We build a sport side-by-side off-road vehicle and need its front CV drive axle, from the differential to one wheel hub.
It serves new vehicles and spares, and runs low down among mud, water and stones.

1. Volume and cost: 20,000 a year, at a factory cost below US$90.
2. Load: 800 N·m peak both ways, rare shocks of 1,200 N·m without breaking, and 1,100 rpm.
3. Wheel end: even speed while bending up to 40° every way. The steering axis crosses the shaft 38 mm inboard of the wheel bearing's inner face.
4. Inner end: bends up to 25°. From ride height the axle lengthens by 20 mm and shortens by 25 mm, in any combination with the bend.
5. Free turn between the ends: at most 0.5°.
6. Size and mass: within 110 mm diameter when straight, and 7 kg without grease.
7. Differential, measured from the bearing face along the straight axle at ride height:
   - oil seal for a 55 mm shaft at 690 mm
   - speed sensor at 705 mm, reading 40 teeth on 48 mm diameter
   - side gear, spline JIS D 2001 26 × 24 × 1, from 741 to 757 mm
   - free depth to 775 mm
   - the axle must latch by itself, as no tool reaches inside.
8. Hub: spline JIS D 2001 30 × 28 × 1. The nut's seat is 45 mm outboard of the bearing face. Thin castle nut M18 × 1.5, DIN 979, with a 4 mm split pin at 61 mm.
9. Temperature: −40 to 120 °C, with grease kept in and dirt out.
10. Service: a mechanic renews worn seals with hand tools, yet a 300 N pull must not part the axle at the wheel end.
11. Maker: a forging and machining shop with its own hardening, grinding and rubber moulding. It cannot roll splines or cold-size forged bores.

---

**Two ends with different work**

The wheel end must bend 40° about a fixed point. The inner end bends less but must also absorb 45 mm of length change. I treat them as two joints with a plain bar between.

At the wheel, a single cross joint is out. At 40° its output speed swings between cos 40° = 0.77 and 1/cos 40° = 1.31 of the input, twice a turn. Two crosses back to back can cancel that, but with bearings 60 mm apart each trunnion carries 800/0.06 = 13 kN on needles, and there are eight of them to seal. I choose six balls in curved tracks, held by a cage inside one bell.

For the length change I first consider a second fixed joint and a sliding spline in the bar. Under torque that spline sticks: at friction 0.1 and 11.5 mm radius it needs 0.1 × 800/0.0115 = 7 kN to move, and the wheel bearing and differential would take it. A three-roller joint slides easily, but each roller carries 800/(3 × 0.027) = 9.9 kN and needs its own needle set. Six balls in straight tracks need no needles, and both joints can then use the same bought 18 mm ball.

**Keeping the balls in the halving plane**

Speed stays even only if the balls lie in the plane that halves the angle between the shafts. In the fixed joint, bell, cage and inner race are nested spheres with one centre. The bell's tracks are arcs about a point 3.2 mm toward the mouth, and the race's about a point 3.2 mm the other way. Each pair forms a wedge that pushes its ball against one side of its window, and the cage settles in the right plane.

The straight tracks of the plunging joint make no such wedge. There the cage does the steering: its outer sphere is centred 4 mm on one side of the ball plane and its inner sphere 4 mm on the other, so it tips by half the bend.

The balls sit on a 55.4 mm circle in the fixed joint and a 54 mm circle in the plunging one. All tracks are pointed arches, so a ball bears on flanks and grease passes under it. Contact lies 40° and 35° from the ridge. That gives 800/(6 × 0.0277 × sin 40°) = 7.5 kN a ball in the fixed joint and 800/(6 × 0.027 × sin 35°) = 8.6 kN in the plunging one, with the joints straight. I estimate contact pressures of 3.0 and 3.2 GPa, still to be tested. The fixed joint's arch follows the ball more closely, 1.04 ball radii against 1.08, because its race curves away from the ball and needs the wider contact.

**A bar thin enough to steer**

The bar is solid 42CrMo4, 22 mm in the shank: 16 × 800,000/(π × 22³) = 383 MPa in shear. A 30 mm tube with a 1.8 mm wall is as strong and lighter, but it would meet the bell's mouth at 38°. It would need welded solid ends, and the mass limit does not force that on me. Between the joint centres, 591 mm apart, the solid shank's first bending speed is about 7,600 rpm, far above 1,100.

Both ends carry 25 × 23 × 1 splines. Their roots are 22.6 mm across, so the shank stays the thinnest loaded section. A 0.1° helix on the bar's teeth takes up the 0.02 mm of backlash in the races. What free turn remains comes from 0.015 mm of play at each track flank.

**Stems that fit what is already there**

The inner housing is a closed cup whose stem carries the side-gear spline, the seal land and the toothed sensor ring. The bell's stem carries the hub spline and thread. I choose C45 forgings, induction hardened where balls, splines and seals work. Carburising two large housings would cost more and harden the hub thread too. Races and cages are small, so they get 16MnCr5, carburised.

With no spline rolling, the cup's teeth are hobbed. The hob needs about 7 mm to run out, so the teeth fade into the 26 mm journal. On the bell the teeth end 4.5 mm from the shoulder, too near for a hob, so they are shaped and run out into a neck.

The M18 nut is 27 mm across flats and the hub's spline bore is 28 mm, so the nut needs a washer: 41 × 19 × 3 mm, stamped, hardened and zinc plated.

**Latches, stops and rubber**

A wire clip near the cup's tip springs open behind the side gear. A similar clip holds the fixed race on the bar. It bears on a ramp only 18° from the race's back face, so it resists a pull but closes under a hammer blow, and the boots can be renewed. The plunging race sits between a collar and a DIN 471 snap ring.

With the joint straight, inward travel ends when the cage meets the cup's floor, 32 mm from ride height. Outward travel ends after 23 mm, when the balls meet a 2.5 mm wire ring in the cup's mouth, which stands 1.75 mm into their path.

The boots are chloroprene, compression moulded, with 1.6 mm walls. Steel bands squeeze their 2.8 mm collars by 0.6 mm, or 21%. The bar's boot seats are raised to 25 mm, so the sealing grooves stay outside the shank's diameter.

**Where the money is saved**

Balls, bands and snap ring are bought. The plunging joint's straight tracks are not ground after hardening; the pieces are gauged and matched with balls graded 0.01 mm apart. The fixed joint's curved tracks are ground. The sensor ring is pressed and sintered, which forms its 40 teeth in one stroke.

**From loose balls to a closed axle**

1. The fixed race goes into its cage at a right angle, and the pair into the bell the same way. The cage is tipped to 37° and the balls go in one at a time.
2. The plunging race enters its cage, turns half a pitch and receives its balls. This core goes on the bar, followed by the snap ring.
3. The cup, with its sensor ring pressed on, is packed with 100 g of grease and slid over the core. The stop ring springs in.
4. Both boots slide on from the outer end. The bar clip follows, then the fixed joint with its own 100 g of grease, driven on until it latches.
5. The bands are closed, and the stem clip and washer go on.

**Check against the brief**

1. Cost: not costed. C45 housings, unground straight tracks, a shared ball and bought bands serve it, but a costing at 20,000 a year is due before release.
2. Peak torque: to be tested, above all at full lock, where the balls share the load unevenly. At 1,200 N·m the shank sees 574 MPa and the cup's spline roots, 23.6 mm across, 465 MPa, and the bell's neck, 27.4 mm across, 297 MPa. Merely tempered, 42CrMo4 yields in shear at about 430 MPa and C45 at 250 MPa, so the bar must be induction hardened too, and the depth on all three worked out. Speed: the shaft's whirling is met by the margin above; heat in the joints is to be tested.
3. Wheel end: met. The bar touches the bell's mouth at 46°, and the joint centre is 38 mm from the bearing face.
4. Inner end: bend and travel are each met alone, with 30° near ride height and 55 mm of travel. Together they are missed. 25° is there only from about 17 mm out to 17 mm in. At 20 mm out the leading ball meets the stop ring at about 14°, and at 25 mm in the mouth leaves the bar about 22°. Moving the mouth outward helps one end and hurts the other, so before release the plunging joint must get a larger ball circle as well, in a wider cup. Its sizes have to be worked out for 25° at both ends of the travel, and will use up some of the 12 mm of diameter and 0.75 kg still free. The model still has the 54 mm ball circle and the narrower cup.
5. Free turn: met with the joints straight, 4 × 0.015/(27.7 × sin 40°) + 4 × 0.015/(27 × sin 35°) = 0.0072 rad, or 0.42°, as long as the balls are matched.
6. Size and mass: met as drawn, 98 mm and 6.25 kg. Both are to be checked again with the wider cup, above all the mass.
7. Differential: the fits are met, with the seal land at 687 to 694 mm, the sensor teeth at 701 to 709 mm, full spline from 740.5 to 757 mm and the tip at 765 mm. The latch's hold depends on the side gear's ramp, which I don't know, so the buyer must supply its shape, and it is to be tested there.
8. Hub: the fits are met, with the washer on the seat at 45 mm and the pin hole at 61 mm. The washer bridges the spline bore, and its dishing under the nut is to be worked out from the tightening torque, which I have to ask for, and tested.
9. Temperature and sealing: to be tested. 120 °C is chloroprene's upper limit and −40 °C about its lower, and the folds' life at full bend and among stones is unproven. If they crack, the boots need another rubber.
10. Service: the joint comes off with a hammer. The 300 N hold is to be tested; I estimate 410 N at friction 0.10 but only 300 N at 0.08. That leaves no margin, so the ramp's 18° must become smaller or the clip stiffer.
11. Maker: both limits are met. No spline is rolled and no bore cold-sized. Sintering, wire coiling and zinc plating must be bought in.

design.py (build123d, millimetres) builds the pieces and their assembly, and ends with product, the parts list, where each made piece names the folder of its shop programs. Its other words: bodies: what moves as one, the first standing still; joins: how the copies of a body hold; joints: a tree, each at 0 in the pose drawn; holds_by: the pair that keeps a setting, or hand, or load; loose: taken away before the rest moves; stops: copies that meet at the end of a range; loops: pins that close a linkage; couples: gears, screws, belts and cables; order: each copy with the way it comes from, and how far; show: about six seconds of the product at work; stands: false if it is held, hung or bolted down; mounted: what a wall, door or bench holds; spins: how it spins; along: threaded on before the wire is fixed; slings: cloth or cord fast to two bodies; part_of: the larger machine; yearly: how many are made in a year; spec: the ratings, loads, sizes and flows of such a product; turn: leaves its place by turning.

FILE: design.py
"""Front half shaft: a six-ball plunging joint at the differential and a six-ball fixed joint at the wheel.

Every piece is built about its own Z axis; in a joint, +Z points out of the housing's mouth.
A contour is a list of (radius, z). A third number is the radius of an arc that ends there, + if it turns left.
"""
from math import acos, asin, atan, atan2, cos, degrees, hypot, pi, radians, sin, sqrt, tan

from build123d import *


CENTRES = 591  # from the plunging balls to the fixed balls
AXIS_HEIGHT = 49
STEER, BEND = 46, 30  # full angle of the fixed and of the plunging joint
RUNNING = 12  # the fixed joint's angle in a gentle bend of the trail

# Balls, tracks and windows of both joints
BALLS, BALL_R = 6, 9
TRACK_PLAY, SPHERE_PLAY = 0.015, 0.03  # the pieces are gauged, sorted and matched with graded balls to keep these
WINDOW_CORNER = 6
LEAD_IN_R = 13.3  # the chamfer of a race's spline; it gathers the bar clip, closes it, and seats on the bar's collar

# Involute splines to JIS D 2001, flank fit: 26 x 24 x 1 for the differential, 30 x 28 x 1 for the hub
MODULE, FLANK, SHIFT = 1, 20, 0.8
DIFF_TEETH, HUB_TEETH = 24, 28
BAR_TEETH, BACKLASH, TWIST = 23, 0.02, 0.1  # a helix of so many degrees on the bar takes up the backlash; drawn straight
HOB_R = 21  # the run-out of the stem's teeth is a hob's, and longer than a rolled one
CENTRE_HOLE = 3  # depth, at each shaft end

# Fixed joint, from its centre
FIXED_PITCH_R, TRACK_OFFSET = 27.7, 3.2
FIXED_ARCH = (1.04 * BALL_R, 40)  # flanks of the pointed arch, and how far from its ridge a ball touches them, in degrees
TRACK_ARC = hypot(FIXED_PITCH_R, TRACK_OFFSET)
TRACK_SPAN = (-40, 60)  # degrees about the track's centre
FIXED_RACE_R, SPHERE_R, MOUTH_R = 26.5, 31.5, 30
POCKET_R, POCKET_Z = 20, -31.5  # room for the tracks to run out, and for the cage to swing in
SUMP_R, SUMP_Z = 8, -34  # run-out of the wheel that grinds the tracks
FIXED_CAGE_Z, FIXED_CAGE_OPENING = (-14, 14), 25.6
FIXED_WINDOW = (24, 2 * BALL_R + 0.02)  # long enough to swing the cage to 37 degrees, where the balls go in
FIXED_RACE_Z = (-14, 10)
HUB_FACE_R, HUB_FACE_Z = 16.5, 7  # the race's hub ends short of its lands, so that a wall stays under the tracks

# Plunging joint, from its ball plane
PLUNGE_PITCH_R, CAGE_OFFSET = 27, 4
PLUNGE_ARCH = (1.08 * BALL_R, 35)
PLUNGE_RACE_R, BORE_R = 25, 32
PLUNGE_CAGE_Z, PLUNGE_CAGE_OPENING = (-15, 15), 22.5
PLUNGE_WINDOW = (21, 2 * BALL_R - 0.01)  # a light grip keeps the balls in until the cup is on
SCALLOP_R, SCALLOP_AT = 10, 16  # reliefs that let the race's lands into the cage
PLUNGE_RACE_Z = (-10, 14)

# Bell, from the centre of the fixed joint
BELL_R, BELL_MOUTH, BELL_CONE = 42.5, 16, -16
SHOULDER_R, SHOULDER_LAND, SHOULDER_Z = 27, -36, -38
HUB_SPLINE_Z = (-79.5, -42.5)
NECK_R, NECK_FILLET = 13.7, 3  # the teeth run out into a neck
THREAD_D, THREAD_PITCH, BELL_TIP = 18, 1.5, -105.5  # M18 x 1.5 for the hub nut, a thin castle nut to DIN 979
PIN_HOLE_D, PIN_HOLE_Z, PIN_HOLE_ANGLES = 4, -99, (45, 135)  # for a 4 mm split pin, ISO 1234
WASHER_D, WASHER_BORE, WASHER_T, WASHER_Z = 41, 19, 3, -86  # hardened, to go under that nut

# Cup, from its mouth
CUP_MOUTH = 33  # from the plunging balls
CUP_R, CUP_BACK, CUP_STEP_Z, CUP_STEP = 40.5, -86, -66, 0.2
TRACK_END, CUP_FLOOR, FLOOR_FILLET, DISH_R, DISH_Z = -75, -80, 1.5, 25, -82
SEAL_R, SEAL_Z = 27.5, (-99, -90)  # land for the differential's oil seal
SENSOR_Z, SENSOR_R, SENSOR_ROOT_R, SENSOR_TEETH, SENSOR_GAP = (-113, -105), 24, 22, 40, 1.8
SENSOR_SEAT_R, SENSOR_GRIP = 18, 0.06  # press fit
UNDERCUT_W, UNDERCUT_H = 1.2, 0.3  # where the ground lands end
JOURNAL_R, CUP_TIP, DIFF_SPLINE_END, STEM_CLIP_Z = 13, -169, -144.5, -162

# Rings of spring wire: wire, radius of the ring, gap in degrees; and the radii of their grooves
STEM_CLIP, STEM_GROOVE_R = (1.4, 12.1, 40), 10.55
BAR_CLIP, BAR_GROOVE_R = (1.4, 11.5, 40), 10.05
STOP_RING, STOP_RING_Z, COUNTERBORE_R = (2.5, 35.5, 15), -4, 36.2
CLIP_GROOVE_W, STOP_GROOVE_W = 1.5, 2.7
RAMP_ANGLE = 18  # of the bar clip's seat, from the fixed race's back face
NOSE_STEP = 0.3  # the teeth are so much lower where a clip is pushed over them
BAR_CLIP_SPRUNG, STOP_RING_SPRUNG = 4, 15  # degrees that they would open further, if they were free

# Bar, from the plunging balls
BAR_R = 11
RUN_OUT = 0.3  # of the shank between centres, after straightening
BAR_Z = (-15, CENTRES + 18)
STOP_R, STOP_L, TAPER_L = 13, 3, 10  # a collar behind each race; the teeth run through it and out on its taper
SNAP_T, SNAP_GROOVE_R, SNAP_GROOVE_W = 1.2, 11.95, 1.3  # DIN 471, 25 x 1.2
END_PLAY = 0.1  # between plunging race and snap ring groove
SEAT_R, SEAT_L = 12.5, 15  # raised boot seats

# Boots, from the middle of the large band. A fold's crest or root: z, outside radius, rounding
CUP_BAND_Z, BELL_BAND_Z = -8, 3
INNER_BOOT_L, OUTER_BOOT_L = 90, 91.5  # from band to band
INNER_CRESTS = [(10.5, 46, 4), (23.5, 45.5, 4), (34.5, 40.5, 3.2), (43.5, 36, 2.4), (51, 32.5, 2.2), (58, 31, 2.2), (65, 29.5, 2.2), (72, 28, 2.6)]
INNER_ROOTS = [(17, 37, 1.2), (29.5, 32, 1.2), (39.5, 28, 1), (47.5, 25, 0.8), (54.5, 23, 0.8), (61.5, 21.5, 0.8), (68.3, 20, 0.8), (82, 16.3, 3)]
OUTER_CRESTS = [(13, 49, 3), (24, 49, 3), (36.5, 46, 3), (48.5, 42.5, 3), (60, 35.5, 3), (71.5, 27.5, 3.5)]
OUTER_ROOTS = [(18.5, 38, 1), (30, 35, 1), (42.5, 30, 1), (54.5, 24, 1), (66, 19, 1), (82, 16.3, 3)]
WALL, COLLAR, SQUEEZE = 1.6, 2.8, 0.6  # the bands squeeze the collars by 21%
BEAD_W, BEAD_H = 2, 0.8
LUGS, LUG_W, LUG_T, LUG_H = 8, 9, 1.6, 1.8
LIP_T, LIP_H = 2.5, 0.8

# Bands; angles from the top
BAND_W, BAND_T = 10, 0.8
LAP, SLIT = (-38, 42), (-22, 14)
WAVES, WAVE_PITCH, WAVE_R = 3, 6.5, 1.8
LOCK_AT, TUNNELS_AT = 22, (-29, 34)
EAR_AT, EAR_W, EAR_H, HOOKS_AT = 32, 9, 3.4, (-2, -32)
TONGUE, TONGUE_W = (45, 100), 1.6


def tip_r(teeth):
    return MODULE * (teeth / 2 + SHIFT + 0.1)


def root_r(teeth):
    return MODULE * (teeth / 2 + SHIFT - 1)


def polar(r, angle):
    return r * cos(angle), r * sin(angle)


def at_height(sphere_r, z, centre=0):
    return sqrt(sphere_r**2 - (z - centre) ** 2), z


def at_radius(sphere_r, r, side, centre=0):
    return r, centre + side * sqrt(sphere_r**2 - r**2)


def backwards(contour):
    arcs = [(-p[2],) if len(p) == 3 else () for p in contour[1:]] + [()]
    return [(*p[:2], *arc) for p, arc in zip(contour, arcs)][::-1]


def bead(r, z):
    """The groove of a boot seat, and the bead that lies in it."""
    floor, rim = BEAD_W / 2, BEAD_W / 2 + 1.5 * BEAD_H
    return [(r, z - rim), (r - BEAD_H, z - floor), (r - BEAD_H, z + floor), (r, z + rim)]


def face_of(contour):
    with BuildSketch() as sketch:
        with BuildLine():
            for a, b in zip(contour, contour[1:] + contour[:1]):
                RadiusArc(a[:2], b[:2], -b[2]) if len(b) == 3 else Line(a[:2], b)
        make_face()
    return sketch.sketch


def revolved(contour):
    with BuildPart() as body:
        with BuildSketch(Plane.XZ):
            add(face_of(contour))
        revolve(axis=Axis.Z)
    return body.part


def groove(r0, r1, z, width):
    return revolved([(r0, z - width / 2), (r1, z - width / 2), (r1, z + width / 2), (r0, z + width / 2)])


def spline_outline(teeth, inner_r, outer_r, thicker=0):
    """Involute teeth between two radii, with a gap on +X."""
    pitch_r = MODULE * teeth / 2
    base_r = pitch_r * cos(radians(FLANK))
    curve = sqrt(((inner_r + outer_r) / 2) ** 2 - base_r**2)
    thickness = MODULE * (pi / 2 + 2 * SHIFT * tan(radians(FLANK))) + thicker
    involute = lambda r: tan(acos(base_r / r)) - acos(base_r / r)
    half = lambda r: thickness / (2 * pitch_r) + involute(pitch_r) - involute(r)
    corners = [(inner_r, -1, inner_r), (outer_r, -1, curve), (outer_r, 1, outer_r), (inner_r, 1, curve)]
    return [(*polar(r, pi * (2 * k + 1) / teeth + side * half(r)), arc) for k in range(teeth) for r, side, arc in corners]


def shaft_spline(teeth):
    return spline_outline(teeth, root_r(teeth), tip_r(teeth) + 0.7)


def spline_gaps(teeth, z0, z1, run_out=False):
    outline = shaft_spline(teeth)
    section = Pos(Z=z1) * face_of([outline[-2][:2], outline[-1], *outline[:2]])
    with BuildPart() as gap:
        extrude(section, amount=z0 - z1, dir=(0, 0, 1))
        if run_out:
            revolve(section, Axis((root_r(teeth) + HOB_R, 0, z1), (0, 1, 0)), 25)
    return [place * gap.part for place in PolarLocations(0, teeth).local_locations]


def centred_end(z, way):
    """An end face with its centre hole, from the axis outward."""
    return [(0, z + way * CENTRE_HOLE), (CENTRE_HOLE * tan(radians(30)), z)]


END_R, DIFF_R, HUB_R, THREAD_R = tip_r(BAR_TEETH), tip_r(DIFF_TEETH), tip_r(HUB_TEETH), THREAD_D / 2
RACE_BORE_R, RACE_ROOT_R = root_r(BAR_TEETH) + 0.2, END_R + 0.2
RACE_SPLINE = spline_outline(BAR_TEETH, RACE_BORE_R, RACE_ROOT_R, BACKLASH)


def flank_centre(flank_r, contact):
    return polar(flank_r - BALL_R - TRACK_PLAY, radians(contact))


def track_section(arch, r, way):
    """The pointed arch round a ball at radius r; way is 1 for an outer track and -1 for an inner one."""
    back, side = flank_centre(*arch)
    with BuildSketch() as section:
        with Locations((r - way * back, side)):
            Circle(arch[0])
        with Locations((r - way * back, -side)):
            Circle(arch[0], mode=Mode.INTERSECT)
    return section.sketch


def curved_track(way):
    """A track of the fixed joint. Outer and inner ones are mirror images about the ball plane."""
    pivot = Axis((0, 0, way * TRACK_OFFSET), (0, way, 0))
    with BuildPart() as track:
        with BuildSketch(Plane(pivot.position)):
            add(track_section(FIXED_ARCH, TRACK_ARC, way))
        revolve(axis=pivot, revolution_arc=TRACK_SPAN[1] - TRACK_SPAN[0])
    return track.part.rotate(pivot, TRACK_SPAN[0])


def bar_at_full_steer(z):
    return (z * sin(radians(STEER)) + BAR_R) / cos(radians(STEER)), z


SUMP = [(SUMP_R + 6, POCKET_Z), (SUMP_R, SUMP_Z), (0, SUMP_Z)]


def bell_cavity(sphere_r=SPHERE_R):
    """From the mouth, whose chamfer stops the bar, to the floor."""
    return [bar_at_full_steer(BELL_MOUTH), (MOUTH_R, (MOUTH_R * cos(radians(STEER)) - BAR_R) / sin(radians(STEER))), at_radius(sphere_r, MOUTH_R, 1),
            (*at_radius(sphere_r, POCKET_R, -1), -sphere_r), (POCKET_R - 0.4, POCKET_Z + 3), (POCKET_R - 3.4, POCKET_Z, -3), *SUMP]


BELL_STEM = [(THREAD_R - 1.5, BELL_TIP), (THREAD_R, BELL_TIP + 1.5), (THREAD_R, HUB_SPLINE_Z[0] - 1), (THREAD_R + 1, HUB_SPLINE_Z[0], -1),
             (HUB_R - 1, HUB_SPLINE_Z[0]), (HUB_R, HUB_SPLINE_Z[0] + 1), (HUB_R, HUB_SPLINE_Z[1] - 2.5), (NECK_R, HUB_SPLINE_Z[1]),
             (NECK_R, SHOULDER_Z - NECK_FILLET), (NECK_R + NECK_FILLET, SHOULDER_Z, -NECK_FILLET), (SHOULDER_R - 0.5, SHOULDER_Z), (SHOULDER_R, SHOULDER_Z + 0.5), (SHOULDER_R, SHOULDER_LAND),
             (BELL_R - 2, BELL_CONE - 3), (BELL_R, BELL_CONE + 3, 10)]
BELL_RIM = [*bead(BELL_R, BELL_BAND_Z), (BELL_R, BELL_MOUTH - 2), (BELL_R - 2, BELL_MOUTH, 2)]


def make_bell():
    with BuildPart() as bell:
        add(revolved([*centred_end(BELL_TIP, 1), *BELL_STEM, *BELL_RIM, *bell_cavity()]))
        with PolarLocations(0, BALLS):
            add(curved_track(1), mode=Mode.SUBTRACT)
        with Locations(*[Pos(Z=PIN_HOLE_Z) * Rot(Z=angle) for angle in PIN_HOLE_ANGLES]):
            Cylinder(PIN_HOLE_D / 2, 2 * THREAD_D, rotation=(0, 90, 0), mode=Mode.SUBTRACT)
        add(spline_gaps(HUB_TEETH, *HUB_SPLINE_Z), mode=Mode.SUBTRACT)
    return bell.part


def nose(r, tip, clip_z, way):
    """A splined end, from its face to the groove of its clip."""
    return [(r - 1.5, tip), (r - NOSE_STEP, tip + way * (1.5 - NOSE_STEP)), (r - NOSE_STEP, clip_z - way * NOSE_STEP), (r, clip_z)]


CUP_STEM = [*nose(DIFF_R, CUP_TIP, STEM_CLIP_Z, 1), (DIFF_R, DIFF_SPLINE_END + 4), (JOURNAL_R, DIFF_SPLINE_END + 4.5),
            (JOURNAL_R, SENSOR_Z[0] - 2), (JOURNAL_R + 2, SENSOR_Z[0], -2),
            (SENSOR_SEAT_R - 0.5, SENSOR_Z[0]), (SENSOR_SEAT_R, SENSOR_Z[0] + 1), (SENSOR_SEAT_R, SENSOR_Z[1]),
            (SENSOR_R - 1, SENSOR_Z[1]), (SENSOR_R + 0.5, SEAL_Z[0] - 3), (SEAL_R - 0.7, SEAL_Z[0] - 1), (SEAL_R, SEAL_Z[0] + 1), (SEAL_R, SEAL_Z[1]),
            (CUP_R - 1.7, CUP_BACK - 0.5), (CUP_R - CUP_STEP, CUP_BACK + 1.5, 2), (CUP_R - CUP_STEP, CUP_STEP_Z - 0.5), (CUP_R, CUP_STEP_Z)]
CUP_RIM = [*bead(CUP_R, CUP_BAND_Z), (CUP_R, -0.8), (CUP_R - 0.8, 0)]
STOP_GROOVE_R, STOP_GROOVE_END = STOP_RING[1] + STOP_RING[0] / 2, STOP_RING_Z - STOP_GROOVE_W / 2
DISH = [(DISH_R - 3, DISH_Z), (0, DISH_Z)]
CUP_CAVITY = [(COUNTERBORE_R + 0.5, 0), (COUNTERBORE_R, -1), (COUNTERBORE_R, STOP_GROOVE_END), (BORE_R + 1, STOP_GROOVE_END),
              (BORE_R, STOP_GROOVE_END - 2), (BORE_R, CUP_FLOOR + FLOOR_FILLET), (BORE_R - FLOOR_FILLET, CUP_FLOOR, -FLOOR_FILLET), (DISH_R, CUP_FLOOR), *DISH]
UNDERCUTS = [(r - UNDERCUT_H, z - UNDERCUT_W / 2) for r, z in ((SENSOR_SEAT_R, SENSOR_Z[1]), (SEAL_R, SEAL_Z[1]))]


def make_cup():
    with BuildPart() as cup:
        add(revolved([*centred_end(CUP_TIP, 1), *CUP_STEM, *CUP_RIM, *CUP_CAVITY]))
        add(groove(BORE_R, STOP_GROOVE_R, STOP_RING_Z, STOP_GROOVE_W), mode=Mode.SUBTRACT)
        add(groove(STEM_GROOVE_R, JOURNAL_R, STEM_CLIP_Z, CLIP_GROOVE_W), mode=Mode.SUBTRACT)
        add([groove(r, r + 1, z, UNDERCUT_W) for r, z in UNDERCUTS], mode=Mode.SUBTRACT)
        with BuildSketch(), PolarLocations(0, BALLS):
            add(track_section(PLUNGE_ARCH, PLUNGE_PITCH_R, 1))
        extrude(amount=TRACK_END, mode=Mode.SUBTRACT)
        add(spline_gaps(DIFF_TEETH, CUP_TIP, DIFF_SPLINE_END, run_out=True), mode=Mode.SUBTRACT)
    return cup.part


def race_sphere(ends, centre, race_r, stock=0):
    radius = race_r - SPHERE_PLAY + stock
    return [at_height(radius, ends[0], centre), (*at_height(radius, ends[1], centre), radius)]


def lead_in(face):
    return [(LEAD_IN_R, face), (RACE_BORE_R, face - LEAD_IN_R + RACE_BORE_R)]


FIXED_RACE, PLUNGE_RACE = (FIXED_RACE_Z, 0, FIXED_RACE_R), (PLUNGE_RACE_Z, CAGE_OFFSET, PLUNGE_RACE_R)
FIXED_RACE_FRONT = [(HUB_FACE_R + FIXED_RACE_Z[1] - HUB_FACE_Z, FIXED_RACE_Z[1]), (HUB_FACE_R, HUB_FACE_Z), *lead_in(HUB_FACE_Z)]
# The bar clip springs out behind this ramp, which holds against a pull; a hard blow on the race closes it again
RAMP_SLOPE = tan(radians(RAMP_ANGLE))
CLIP_RAMP = [(RACE_BORE_R, FIXED_RACE_Z[0] + (RACE_ROOT_R - RACE_BORE_R) * RAMP_SLOPE), (RACE_ROOT_R, FIXED_RACE_Z[0])]


def make_fixed_race():
    with BuildPart() as race:
        add(revolved([*race_sphere(*FIXED_RACE), *FIXED_RACE_FRONT, *CLIP_RAMP]))
        with PolarLocations(0, BALLS):
            add(curved_track(-1), mode=Mode.SUBTRACT)
        extrude(face_of(RACE_SPLINE), amount=FIXED_RACE_R, both=True, mode=Mode.SUBTRACT)
    return race.part


def make_plunging_race():
    with BuildPart() as race:
        add(revolved([*race_sphere(*PLUNGE_RACE), *lead_in(PLUNGE_RACE_Z[1]), (RACE_BORE_R, PLUNGE_RACE_Z[0])]))
        with BuildSketch(), PolarLocations(0, BALLS):
            add(track_section(PLUNGE_ARCH, PLUNGE_PITCH_R, -1))
        extrude(amount=PLUNGE_RACE_R, both=True, mode=Mode.SUBTRACT)
        extrude(face_of(RACE_SPLINE), amount=PLUNGE_RACE_R, both=True, mode=Mode.SUBTRACT)
    return race.part


def fixed_cage_skins(outer=SPHERE_R - SPHERE_PLAY, inner=FIXED_RACE_R):
    """Outside and inside, both from the wide opening."""
    back, front = FIXED_CAGE_Z
    return ([at_height(outer, front), (*at_height(outer, back), -outer)],
            [(FIXED_CAGE_OPENING, front), at_radius(inner, FIXED_CAGE_OPENING, 1), (*at_height(inner, back), -inner)])


def plunging_cage_skins(outer=BORE_R - SPHERE_PLAY, inner=PLUNGE_RACE_R):
    """Outside and inside, both from the large end. The taper meets the cup's bore at full bend."""
    back, front = PLUNGE_CAGE_Z
    taper = radians(BEND / 2)
    r, z = outer * cos(taper), outer * sin(taper) - CAGE_OFFSET
    return ([at_height(outer, back, -CAGE_OFFSET), (r, z, outer), (r - (front - z) * tan(taper), front)],
            [(PLUNGE_CAGE_OPENING, back), at_radius(inner, PLUNGE_CAGE_OPENING, -1, CAGE_OFFSET), (*at_height(inner, front, CAGE_OFFSET), inner)])


def windowed(window, outside, inside):
    with BuildPart() as cage:
        add(revolved(outside + backwards(inside)))
        with BuildSketch(*[Plane.YZ.rotated((0, 0, 360 * k / BALLS)) for k in range(BALLS // 2)]):
            RectangleRounded(*window, WINDOW_CORNER)
        extrude(amount=BORE_R, both=True, mode=Mode.SUBTRACT)
    return cage.part


def make_fixed_cage():
    return windowed(FIXED_WINDOW, *fixed_cage_skins())


def make_plunging_cage():
    with BuildPart() as cage:
        add(windowed(PLUNGE_WINDOW, *plunging_cage_skins()))
        with BuildSketch(), PolarLocations(SCALLOP_AT, BALLS):
            Circle(SCALLOP_R)
        extrude(amount=PLUNGE_CAGE_Z[0], mode=Mode.SUBTRACT)
    return cage.part


def boot_seat(z):
    return [(BAR_R, z - SEAT_L / 2 - 2.5), (SEAT_R, z - SEAT_L / 2), *bead(SEAT_R, z), (SEAT_R, z + SEAT_L / 2), (BAR_R, z + SEAT_L / 2 + 2.5)]


def collar(face, way):
    """From the spline to the shank. A race whose hub ends at face seats on the collar with its chamfer."""
    top = face - way * (LEAD_IN_R - STOP_R)
    return [(END_R, top - way * (STOP_R - END_R)), (STOP_R, top), (STOP_R, top + way * STOP_L), (BAR_R, top + way * (STOP_L + TAPER_L))]


INNER_SEAT_Z, OUTER_SEAT_Z = CUP_MOUTH + CUP_BAND_Z + INNER_BOOT_L, CENTRES - BELL_BAND_Z - OUTER_BOOT_L
INNER_COLLAR, OUTER_COLLAR = collar(PLUNGE_RACE_Z[1], 1), collar(CENTRES - HUB_FACE_Z, -1)
BAR_SPLINES = (BAR_Z[0], INNER_COLLAR[-1][1]), (OUTER_COLLAR[-1][1], BAR_Z[1])
SNAP_Z = PLUNGE_RACE_Z[0] - END_PLAY - SNAP_GROOVE_W / 2

BAR_CLIP_Z = CENTRES - FIXED_RACE_Z[0] - (RACE_ROOT_R - BAR_CLIP[1]) * RAMP_SLOPE + BAR_CLIP[0] / 2 / cos(radians(RAMP_ANGLE))

BAR_INNER_END = [(END_R - 1.5, BAR_Z[0]), (END_R, BAR_Z[0] + 1.5), *INNER_COLLAR, *boot_seat(INNER_SEAT_Z)]
BAR_OUTER_END = [*nose(END_R, BAR_Z[1], BAR_CLIP_Z, -1), *OUTER_COLLAR, *boot_seat(OUTER_SEAT_Z)[::-1]]


def make_bar():
    with BuildPart() as bar:
        add(revolved([*centred_end(BAR_Z[0], 1), *BAR_INNER_END, *BAR_OUTER_END[::-1], *centred_end(BAR_Z[1], -1)[::-1]]))
        add(groove(SNAP_GROOVE_R, STOP_R, SNAP_Z, SNAP_GROOVE_W), mode=Mode.SUBTRACT)
        add(groove(BAR_GROOVE_R, STOP_R, BAR_CLIP_Z, CLIP_GROOVE_W), mode=Mode.SUBTRACT)
        for ends in BAR_SPLINES:
            add(spline_gaps(BAR_TEETH, *ends), mode=Mode.SUBTRACT)
    return bar.part


def sensor_outline():
    with BuildSketch() as outline:
        Circle(SENSOR_R)
        with PolarLocations(SENSOR_R, SENSOR_TEETH):
            RectangleRounded(2 * (SENSOR_R - SENSOR_ROOT_R), SENSOR_GAP, 0.4, mode=Mode.SUBTRACT)
    return outline.sketch


def make_sensor_ring():
    with BuildPart() as ring:
        extrude(sensor_outline(), amount=SENSOR_Z[1] - SENSOR_Z[0])
        Hole(SENSOR_SEAT_R - SENSOR_GRIP / 2)
    return ring.part


def taut(start, circles, end):
    """A contour from start to end that runs round circles (r, z, radius; + if it turns left)."""
    chain, contour = [(*start, 0), *circles, (*end, 0)], []
    for (r0, z0, a), (r1, z1, b) in zip(chain, chain[1:]):
        heading = atan2(z1 - z0, r1 - r0) - asin((b - a) / hypot(r1 - r0, z1 - z0))
        leave = (r0 + a * sin(heading), z0 - a * cos(heading))
        contour += [(*leave, a) if a else leave, (r1 + b * sin(heading), z1 - b * cos(heading))]
    return contour


BAND_EDGE = BAND_W / 2 + 0.2
INNER_BOOT = (CUP_R, INNER_BOOT_L, INNER_CRESTS, INNER_ROOTS)
OUTER_BOOT = (BELL_R, OUTER_BOOT_L, OUTER_CRESTS, OUTER_ROOTS)


def boot_skins(seat_r, length, crests, roots):
    """Outside and inside, both from the large collar."""
    folds = [(r - side * rounding, z, side * rounding) for pair in zip(crests, roots) for side, (z, r, rounding) in zip((1, -1), pair)]
    large, small = seat_r + COLLAR, SEAT_R + COLLAR
    start, neck, lip = -BAND_EDGE - 0.8, length - BAND_EDGE, length + BAND_EDGE
    outside = [(large, start), *taut((large, BAND_EDGE + 0.5), folds, (small + LIP_H, neck)), (small, neck), (small, lip),
               (small + LIP_H, lip), (small + LIP_H, lip + LIP_T - 1), (small + LIP_H - 1, lip + LIP_T, 1)]
    inside = [(seat_r, start), *bead(seat_r, 0), *taut((seat_r, BAND_EDGE + 1.5), [(r, z, a - WALL) for r, z, a in folds], (SEAT_R, neck)),
              *bead(SEAT_R, length), (SEAT_R, lip + LIP_T)]
    return outside, inside


def boot(seat_r, *folds):
    outside, inside = boot_skins(seat_r, *folds)
    with BuildPart() as part:
        add(revolved(outside + backwards(inside)))
        with BuildSketch(Plane.XY.offset(-BAND_EDGE)), PolarLocations(seat_r + COLLAR, LUGS):
            Ellipse(LUG_H, LUG_W / 2)
        extrude(amount=-LUG_T)
    return part.part


def make_inner_boot():
    return boot(*INNER_BOOT)


def make_outer_boot():
    return boot(*OUTER_BOOT)


def sector(r0, r1, angles):
    a, b = map(radians, angles)
    return face_of([(*polar(r0, a), -r0), polar(r1, a), (*polar(r1, b), r1), polar(r0, b)])


def round_at(r, *angles):
    return Locations(*[Rot(Z=angle) * Pos(r) for angle in angles])


def make_large_band(seat_r):
    """A low-profile clamp: its outer end laps the inner one and is hooked there; the waves keep the tension."""
    r = seat_r + COLLAR - SQUEEZE
    lap_r, waves = r + BAND_T, [WAVE_PITCH * (k - WAVES // 2) for k in range(WAVES)]
    with BuildPart() as band:
        with BuildSketch():
            Circle(lap_r)
            add(sector(r, lap_r + BAND_T, LAP))
            with round_at(lap_r + BAND_T, *waves):
                SlotOverall(2 * WAVE_R - 0.6, 2 * WAVE_R - 0.8)
                Circle(WAVE_R - BAND_T - 0.4, mode=Mode.SUBTRACT)
            Circle(r, mode=Mode.SUBTRACT)
        extrude(amount=BAND_W / 2, both=True)
        extrude(sector(lap_r, lap_r + 3, SLIT), amount=0.5, both=True, mode=Mode.SUBTRACT)
        with round_at(lap_r + BAND_T, LOCK_AT):
            Box(2 * BAND_T, 7, 5, mode=Mode.SUBTRACT)
            Box(2 * BAND_T + 0.4, 4.5, 3.5)
        with round_at(lap_r + BAND_T - 0.4, *TUNNELS_AT):
            Cone(2.2, 1, 1.6, rotation=(0, 90, 0), align=(Align.CENTER, Align.CENTER, Align.MIN))
    return band.part


def make_small_band():
    """A stepless clamp with its ear pinched shut; the hooks lie on one side of the ear, the channel for its tongue on the other."""
    r = SEAT_R + COLLAR - SQUEEZE
    with BuildPart() as band:
        with BuildSketch():
            Circle(r + BAND_T)
            with round_at(r + EAR_H / 2, EAR_AT):
                Rectangle(EAR_H, 4 * BAND_T)
            with round_at(r + BAND_T + EAR_H - 1.3, EAR_AT):
                RectangleRounded(2.6, EAR_W, 1.2)
                SlotOverall(EAR_W - 2 * BAND_T, 2.6 - 2 * BAND_T, rotation=90, mode=Mode.SUBTRACT)
            Circle(r, mode=Mode.SUBTRACT)
        extrude(amount=BAND_W / 2, both=True)
        extrude(sector(r + BAND_T / 2, r + BAND_T + 0.1, TONGUE), amount=TONGUE_W / 2, both=True, mode=Mode.SUBTRACT)
        with round_at(r + BAND_T + EAR_H, EAR_AT):
            Cylinder(2.2, BAND_T, rotation=(0, 90, 0), mode=Mode.SUBTRACT)
        with round_at(r + BAND_T / 2, *HOOKS_AT):
            Cone(2.4, 1.4, 1.4, rotation=(0, 90, 0), align=(Align.CENTER, Align.CENTER, Align.MIN))
    return band.part


def make_wire_ring(wire, radius, gap):
    with BuildPart() as ring:
        with BuildSketch(Plane.XZ.rotated((0, 0, gap / 2))), Locations((radius, 0)):
            Circle(wire / 2)
        revolve(axis=Axis.Z, revolution_arc=360 - gap)
    return ring.part


def make_snap_ring():
    with BuildPart() as ring:
        with BuildSketch():
            with Locations((-0.7, 0)):
                Circle(SNAP_GROOVE_R + 2.3)
            with round_at(SNAP_GROOVE_R + 2, -12, 12):
                Circle(2.2)
                Circle(1, mode=Mode.SUBTRACT)
            Circle(SNAP_GROOVE_R, mode=Mode.SUBTRACT)
            Rectangle(2 * END_R, 2, align=(Align.MIN, Align.CENTER), mode=Mode.SUBTRACT)
        extrude(amount=SNAP_T / 2, both=True)
    return ring.part


def make_hub_washer():
    with BuildPart() as washer:
        with BuildSketch():
            Circle(WASHER_D / 2)
            Circle(WASHER_BORE / 2, mode=Mode.SUBTRACT)
        extrude(amount=WASHER_T)
    return washer.part


def make_ball():
    with BuildPart() as ball:
        Sphere(BALL_R)
    return ball.part


def on_axis(x):
    return x, 0, AXIS_HEIGHT


IN, OUT, UP = (-1, 0, 0), (1, 0, 0), (0, 0, 1)

if __name__ == "__main__":
    inboard = Location(Plane(on_axis(0), x_dir=UP, z_dir=OUT))
    outboard = Location(Plane(on_axis(CENTRES), x_dir=UP, z_dir=IN))
    cup = inboard * Pos(Z=CUP_MOUTH)
    ball, small_band = make_ball(), make_small_band()
    assembly = Compound(children=[
        inboard * make_bar(),  # Bar-1
        cup * make_cup(),  # Cup-1
        cup * Pos(Z=SENSOR_Z[0]) * make_sensor_ring(),  # Sensor ring-1
        cup * Pos(Z=STEM_CLIP_Z) * Rot(Z=180) * make_wire_ring(*STEM_CLIP),  # Stem clip-1
        cup * Pos(Z=STOP_RING_Z) * Rot(Z=90) * make_wire_ring(*STOP_RING),  # Stop ring-1
        inboard * make_plunging_cage(),  # Plunging cage-1
        inboard * make_plunging_race(),  # Plunging race-1
        inboard * Pos(Z=SNAP_Z) * make_snap_ring(),  # Snap ring-1
        outboard * make_bell(),  # Bell-1
        outboard * make_fixed_cage(),  # Fixed cage-1
        outboard * make_fixed_race(),  # Fixed race-1
        inboard * Pos(Z=BAR_CLIP_Z) * make_wire_ring(*BAR_CLIP),  # Bar clip-1
        *[joint * place * ball for joint, r in ((inboard, PLUNGE_PITCH_R), (outboard, FIXED_PITCH_R)) for place in PolarLocations(r, BALLS)],  # Ball
        cup * Pos(Z=CUP_BAND_Z) * make_inner_boot(),  # Inner boot-1
        outboard * Pos(Z=BELL_BAND_Z) * make_outer_boot(),  # Outer boot-1
        cup * Pos(Z=CUP_BAND_Z) * Rot(X=180) * make_large_band(CUP_R),  # Cup band-1
        outboard * Pos(Z=BELL_BAND_Z) * make_large_band(BELL_R),  # Bell band-1
        inboard * Pos(Z=INNER_SEAT_Z) * Rot(X=180) * small_band,  # Small band-1
        inboard * Pos(Z=OUTER_SEAT_Z) * Rot(Z=-2 * EAR_AT) * small_band,  # Small band-2
        outboard * Pos(Z=WASHER_Z) * make_hub_washer(),  # Hub washer-1
    ])

PLUNGE = (CUP_MOUTH + CUP_FLOOR - PLUNGE_CAGE_Z[0],
          CUP_MOUTH + STOP_RING_Z - sqrt((BALL_R + STOP_RING[0] / 2) ** 2 - (STOP_RING[1] - PLUNGE_PITCH_R) ** 2))
UNTWIST = 0.65  # the most that running asks of the turn, in degrees
TURNS = [2 * pi * k / BALLS for k in range(BALLS)]
PLUNGING_BALLS = {f"Ball-{k + 1}": (0, -sin(a), cos(a)) for k, a in enumerate(TURNS)}  # each with its radial direction
FIXED_BALLS = {f"Ball-{k + 1 + BALLS}": (0, sin(a), cos(a)) for k, a in enumerate(TURNS)}


def leaning(radial, x):
    """The direction to a fixed ball from a track centre that lies x before it."""
    return (Vector(x, 0, 0) + FIXED_PITCH_R * Vector(radial)).normalized()


def pose(tilt, lean=0, bend=0, plunge=0):
    """Both joints' places. The turn takes back the twist that tilt and lean give together."""
    twist = -2 * atan(tan(radians(tilt) / 2) * tan(radians(lean) / 2))
    return {"cage.tilt": tilt / 2, "cage.lean": lean / 2, "cage.turn": degrees(twist) / 2, "plunge.turn": bend / 2, "plunge.slide": plunge}


def running(spin):
    """The pose after the shaft has turned by spin while the hub stays steered to one side."""
    across, along = polar(sin(radians(RUNNING)), radians(spin))
    return {"spin": spin, **pose(degrees(atan2(across, cos(radians(RUNNING)))), -degrees(asin(along)))}


def made(name, material, finish, **more):
    return {name: {"folder": name.lower().replace(" ", "_"), "material": material, "finish": finish, **more}}


def bought(name, article, material, finish):
    return {name: {"bought": article, "material": material, "finish": finish, "flexible": True}}


CASE_STEEL = "case-hardening steel 16MnCr5"
GREASE = "100 g of CV joint grease, lithium complex with MoS2, NLGI 2"  # in each joint and its boot; it has no shape to draw
product = {
    "name": "Front CV half shaft",
    "yearly": 20000,
    "part_of": "off-road vehicle's front drive",
    "stands": False,
    "mounted": ["Cup-1"],  # in the differential; the wheel hub, which steers and springs, holds the bell too
    "pieces": {
        **made("Bar", "alloy steel 42CrMo4", "#262932 paint"),
        **made("Cup", "steel C45", "#3a3a45 paint"),
        **made("Bell", "steel C45", "steel"),
        **made("Fixed cage", CASE_STEEL, "steel"),
        **made("Fixed race", CASE_STEEL, "steel"),
        **made("Plunging cage", CASE_STEEL, "steel"),
        **made("Plunging race", CASE_STEEL, "steel"),
        **made("Sensor ring", "sintered steel", "steel"),
        **made("Stem clip", "spring steel", "blackened steel", flexible=True),
        **made("Bar clip", "spring steel", "blackened steel", flexible=True),
        **made("Stop ring", "spring steel", "blackened steel", flexible=True),
        **made("Inner boot", "rubber CR", "#2c2c30 plastic"),
        **made("Outer boot", "rubber CR", "#2c2c30 plastic"),
        **made("Hub washer", "steel C45", "zinc steel"),
        "Ball": {"bought": f"BALL {2 * BALL_R}"},  # 100Cr6, in grades 0.01 apart
        **bought("Snap ring", "circlip DIN 471 25 x 1.2", "spring steel", "blackened steel"),
        **bought("Cup band", "low-profile boot clamp 10 x 0.8, 85.5 closed", "stainless steel 304", "stainless steel"),
        **bought("Bell band", "low-profile boot clamp 10 x 0.8, 89.5 closed", "stainless steel 304", "stainless steel"),
        **bought("Small band", "open stepless ear clamp 10 x 0.8, 29.5 closed", "stainless steel 304", "stainless steel"),
    },
    "bodies": {
        "cup": ["Cup-1", "Sensor ring-1", "Stem clip-1", "Stop ring-1", "Inner boot-1", "Cup band-1"],
        "plunging cage": ["Plunging cage-1"],
        "bar": ["Bar-1", "Plunging race-1", "Snap ring-1", "Fixed race-1", "Bar clip-1", "Small band-1", "Small band-2"],
        "fixed cage": ["Fixed cage-1"],
        "bell": ["Bell-1", "Outer boot-1", "Bell band-1"],
        "washer": ["Hub washer-1"],
        **{ball.lower(): [ball] for ball in (*PLUNGING_BALLS, *FIXED_BALLS)},
    },
    "joins": [
        ["Sensor ring-1", "Cup-1", "press"], ["Stem clip-1", "Cup-1", "snap"], ["Stop ring-1", "Cup-1", "snap"],
        ["Snap ring-1", "Bar-1", "snap"], ["Bar clip-1", "Bar-1", "snap"], ["Bar clip-1", "Fixed race-1", "snap"],
        # A boot's beads drop into their grooves; it is the bands that hold and seal it
        ["Inner boot-1", "Cup-1", "snap"], ["Inner boot-1", "Bar-1", "snap"], ["Outer boot-1", "Bell-1", "snap"], ["Outer boot-1", "Bar-1", "snap"],
        ["Cup band-1", "Inner boot-1", "clamp"], ["Small band-1", "Inner boot-1", "clamp"],
        ["Bell band-1", "Outer boot-1", "clamp"], ["Small band-2", "Outer boot-1", "clamp"],
    ],
    # The boots are rubber bellows: they fold and stretch, and stop nothing
    "slings": [["Inner boot-1", "cup", "bar"], ["Outer boot-1", "bell", "bar"]],
    "joints": [
        # The plunging cage slides and tips on its outer sphere; the bar tips as far again on the inner one.
        # Neither joint keeps a setting: suspension and steering place them, and off the vehicle only the boots do
        {"name": "plunge", "type": "turn-slide", "on": "cup", "moves": "plunging cage", "at": on_axis(-CAGE_OFFSET), "axis": OUT, "about": UP,
         "range": {"slide": PLUNGE, "turn": [-BEND / 2, BEND / 2]}, "holds_by": "load"},
        {"name": "bend", "type": "hinge", "on": "plunging cage", "moves": "bar", "at": on_axis(CAGE_OFFSET), "axis": UP},
        *[{"name": ball.lower(), "type": "turn-slide", "on": "plunging cage", "moves": ball.lower(), "at": on_axis(0), "axis": radial, "about": OUT}
          for ball, radial in PLUNGING_BALLS.items()],
        # The bell swivels every way; where the bar meets a track and not a land, it goes some degrees further
        # The balls lock it against turning: turn only takes back the twist that tilt and lean give together
        {"name": "steer", "type": "ball", "on": "bar", "moves": "bell", "at": on_axis(CENTRES), "axis": OUT,
         "range": {"tilt": [-STEER, STEER], "lean": [-STEER, STEER], "turn": [-UNTWIST, UNTWIST]}, "holds_by": "load"},
        {"name": "cage", "type": "ball", "on": "bar", "moves": "fixed cage", "at": on_axis(CENTRES), "axis": OUT,
         "range": {"tilt": [-STEER / 2, STEER / 2], "lean": [-STEER / 2, STEER / 2], "turn": [-UNTWIST / 2, UNTWIST / 2]}, "holds_by": "load"},
        *[{"name": ball.lower(), "type": "ball", "on": "bell", "moves": ball.lower(), "at": on_axis(CENTRES - TRACK_OFFSET), "axis": leaning(radial, TRACK_OFFSET)}
          for ball, radial in FIXED_BALLS.items()],
        {"name": "washer", "type": "slide", "on": "bell", "moves": "washer", "at": on_axis(CENTRES - WASHER_Z), "axis": OUT, "range": [WASHER_Z + WASHER_T - HUB_SPLINE_Z[0] + 0.2, 25], "loose": True},
    ],
    "loops": [
        # Each plunging ball runs in a straight track of the cup and one of the race.
        *[{"between": [body, ball.lower()], "type": "slot", "at": Vector(on_axis(0)) + PLUNGE_PITCH_R * Vector(radial), "axis": radial, "along": OUT}
          for ball, radial in PLUNGING_BALLS.items() for body in ("cup", "bar")],
        *[{"between": [ball.lower(), "bar"], "type": "slot", "at": on_axis(CENTRES + TRACK_OFFSET), "axis": leaning(radial, -TRACK_OFFSET),
           "along": leaning(radial, -TRACK_OFFSET).cross(Vector(radial).cross(Vector(OUT)))} for ball, radial in FIXED_BALLS.items()],
    ],
    "couples": [
        # The offset tracks wedge the fixed balls, and with them the cage, into the plane that halves the bell's angle.
        # Two to one is exact for tilt or lean alone and close for both; round the axis the windows leave the cage some degrees
        *[{"follows": f"steer.{way}", "drive": f"cage.{way}", "ratio": 2, "between": [ball, "Fixed cage-1"]}
          for way, ball in (("tilt", "Ball-8"), ("lean", "Ball-7"), ("turn", "Ball-7"))],
        # The flanks of its outer track keep each fixed ball from swinging sideways, at any steer.
        *[{"follows": ball.lower() + (".lean" if abs(radial[1]) > 0.1 else ".tilt"), "drive": "steer.tilt", "ratio": 0, "between": [ball, "Bell-1"]}
          for ball, radial in FIXED_BALLS.items()],
    ],
    "stops": [{"joint": "plunge.slide", "at": PLUNGE[0], "between": ["Plunging cage-1", "Cup-1"]},
              {"joint": "plunge.slide", "at": PLUNGE[1], "between": ["Ball-1", "Stop ring-1"]},
              *[{"joint": "steer.tilt", "at": side * STEER, "between": ["Bar-1", "Bell-1"]} for side in (-1, 1)]],
    "spec": {"size": [830, 98, 98], "grams": 6250, "mates": [["Bell-1", f"M{THREAD_D}x{THREAD_PITCH}"]],
             "use": "vehicle, outdoor", "celsius": [-40, 120], "rpm": 1100,
             "loads": [{"joint": "steer.turn", "newton_metres": 800}]},
    # The differential turns the whole shaft about its axis
    "spins": {"axis": OUT, "at": on_axis(0)},
    "order": [
        {"group": "fixed joint", "steps": [
            {"put": ["Bell-1"]},
            {"group": "fixed core", "steps": [
                {"put": ["Fixed cage-1"]},
                {"put": ["Fixed race-1"], "turn": {"at": on_axis(CENTRES), "axis": UP, "angle": 90}, "from": IN, "travel": 45}]},
            {"put": ["@fixed core"], "turn": {"at": on_axis(CENTRES), "axis": (1, 1, 1), "angle": -120}, "from": IN, "travel": 50},
            # One ball at a time, through a window that is tipped 37 degrees out of the mouth
            {"put": list(FIXED_BALLS), "from": IN, "travel": 30}]},
        {"group": "plunging core", "steps": [
            {"put": ["Plunging cage-1"]},
            {"put": ["Plunging race-1"], "turn": {"at": on_axis(0), "axis": OUT, "angle": 180 / BALLS}, "from": IN, "travel": 35},
            *[{"put": [ball], "from": radial, "travel": 20} for ball, radial in PLUNGING_BALLS.items()]]},
        {"group": "cup", "steps": [{"put": ["Cup-1"]}, {"put": ["Sensor ring-1"], "from": IN, "travel": 70}]},
        {"put": ["Bar-1"]},
        {"put": ["@plunging core"], "from": IN, "travel": 35},
        {"put": ["Snap ring-1"], "from": IN, "travel": 10},
        {"put": ["@cup"], "from": IN, "travel": 55, "packed_with": GREASE},
        {"put": ["Stop ring-1"], "from": OUT, "travel": 590},
        {"put": ["Inner boot-1"], "from": OUT, "travel": 600},
        {"put": ["Outer boot-1"], "from": OUT, "travel": 130},
        # Bar clip and stem clip spring open over the spline tips on their way to their grooves.
        {"put": ["Bar clip-1"], "from": OUT, "travel": 10},
        {"put": ["@fixed joint"], "from": OUT, "travel": 40, "packed_with": GREASE},
        # The bands go on open, and are hooked and closed on the collars
        {"put": ["Cup band-1"], "from": IN, "travel": 170},
        {"put": ["Bell band-1"], "from": OUT, "travel": 120},
        {"put": ["Small band-1", "Small band-2"], "from": UP, "travel": 70},
        {"put": ["Stem clip-1"], "from": IN, "travel": 12},
        {"put": ["Hub washer-1"], "from": OUT, "travel": 25},
    ],
    "show": [
        {"move": pose(RUNNING), "seconds": 0.6},
        *[{"move": running(spin), "seconds": 0.1, "steady": True} for spin in range(15, 361, 15)],
        {"move": pose(-44, bend=20, plunge=-25), "seconds": 1.2},
        {"move": pose(44, bend=-20, plunge=17), "seconds": 1.4},
        {"move": pose(0), "seconds": 0.8},
    ],
}
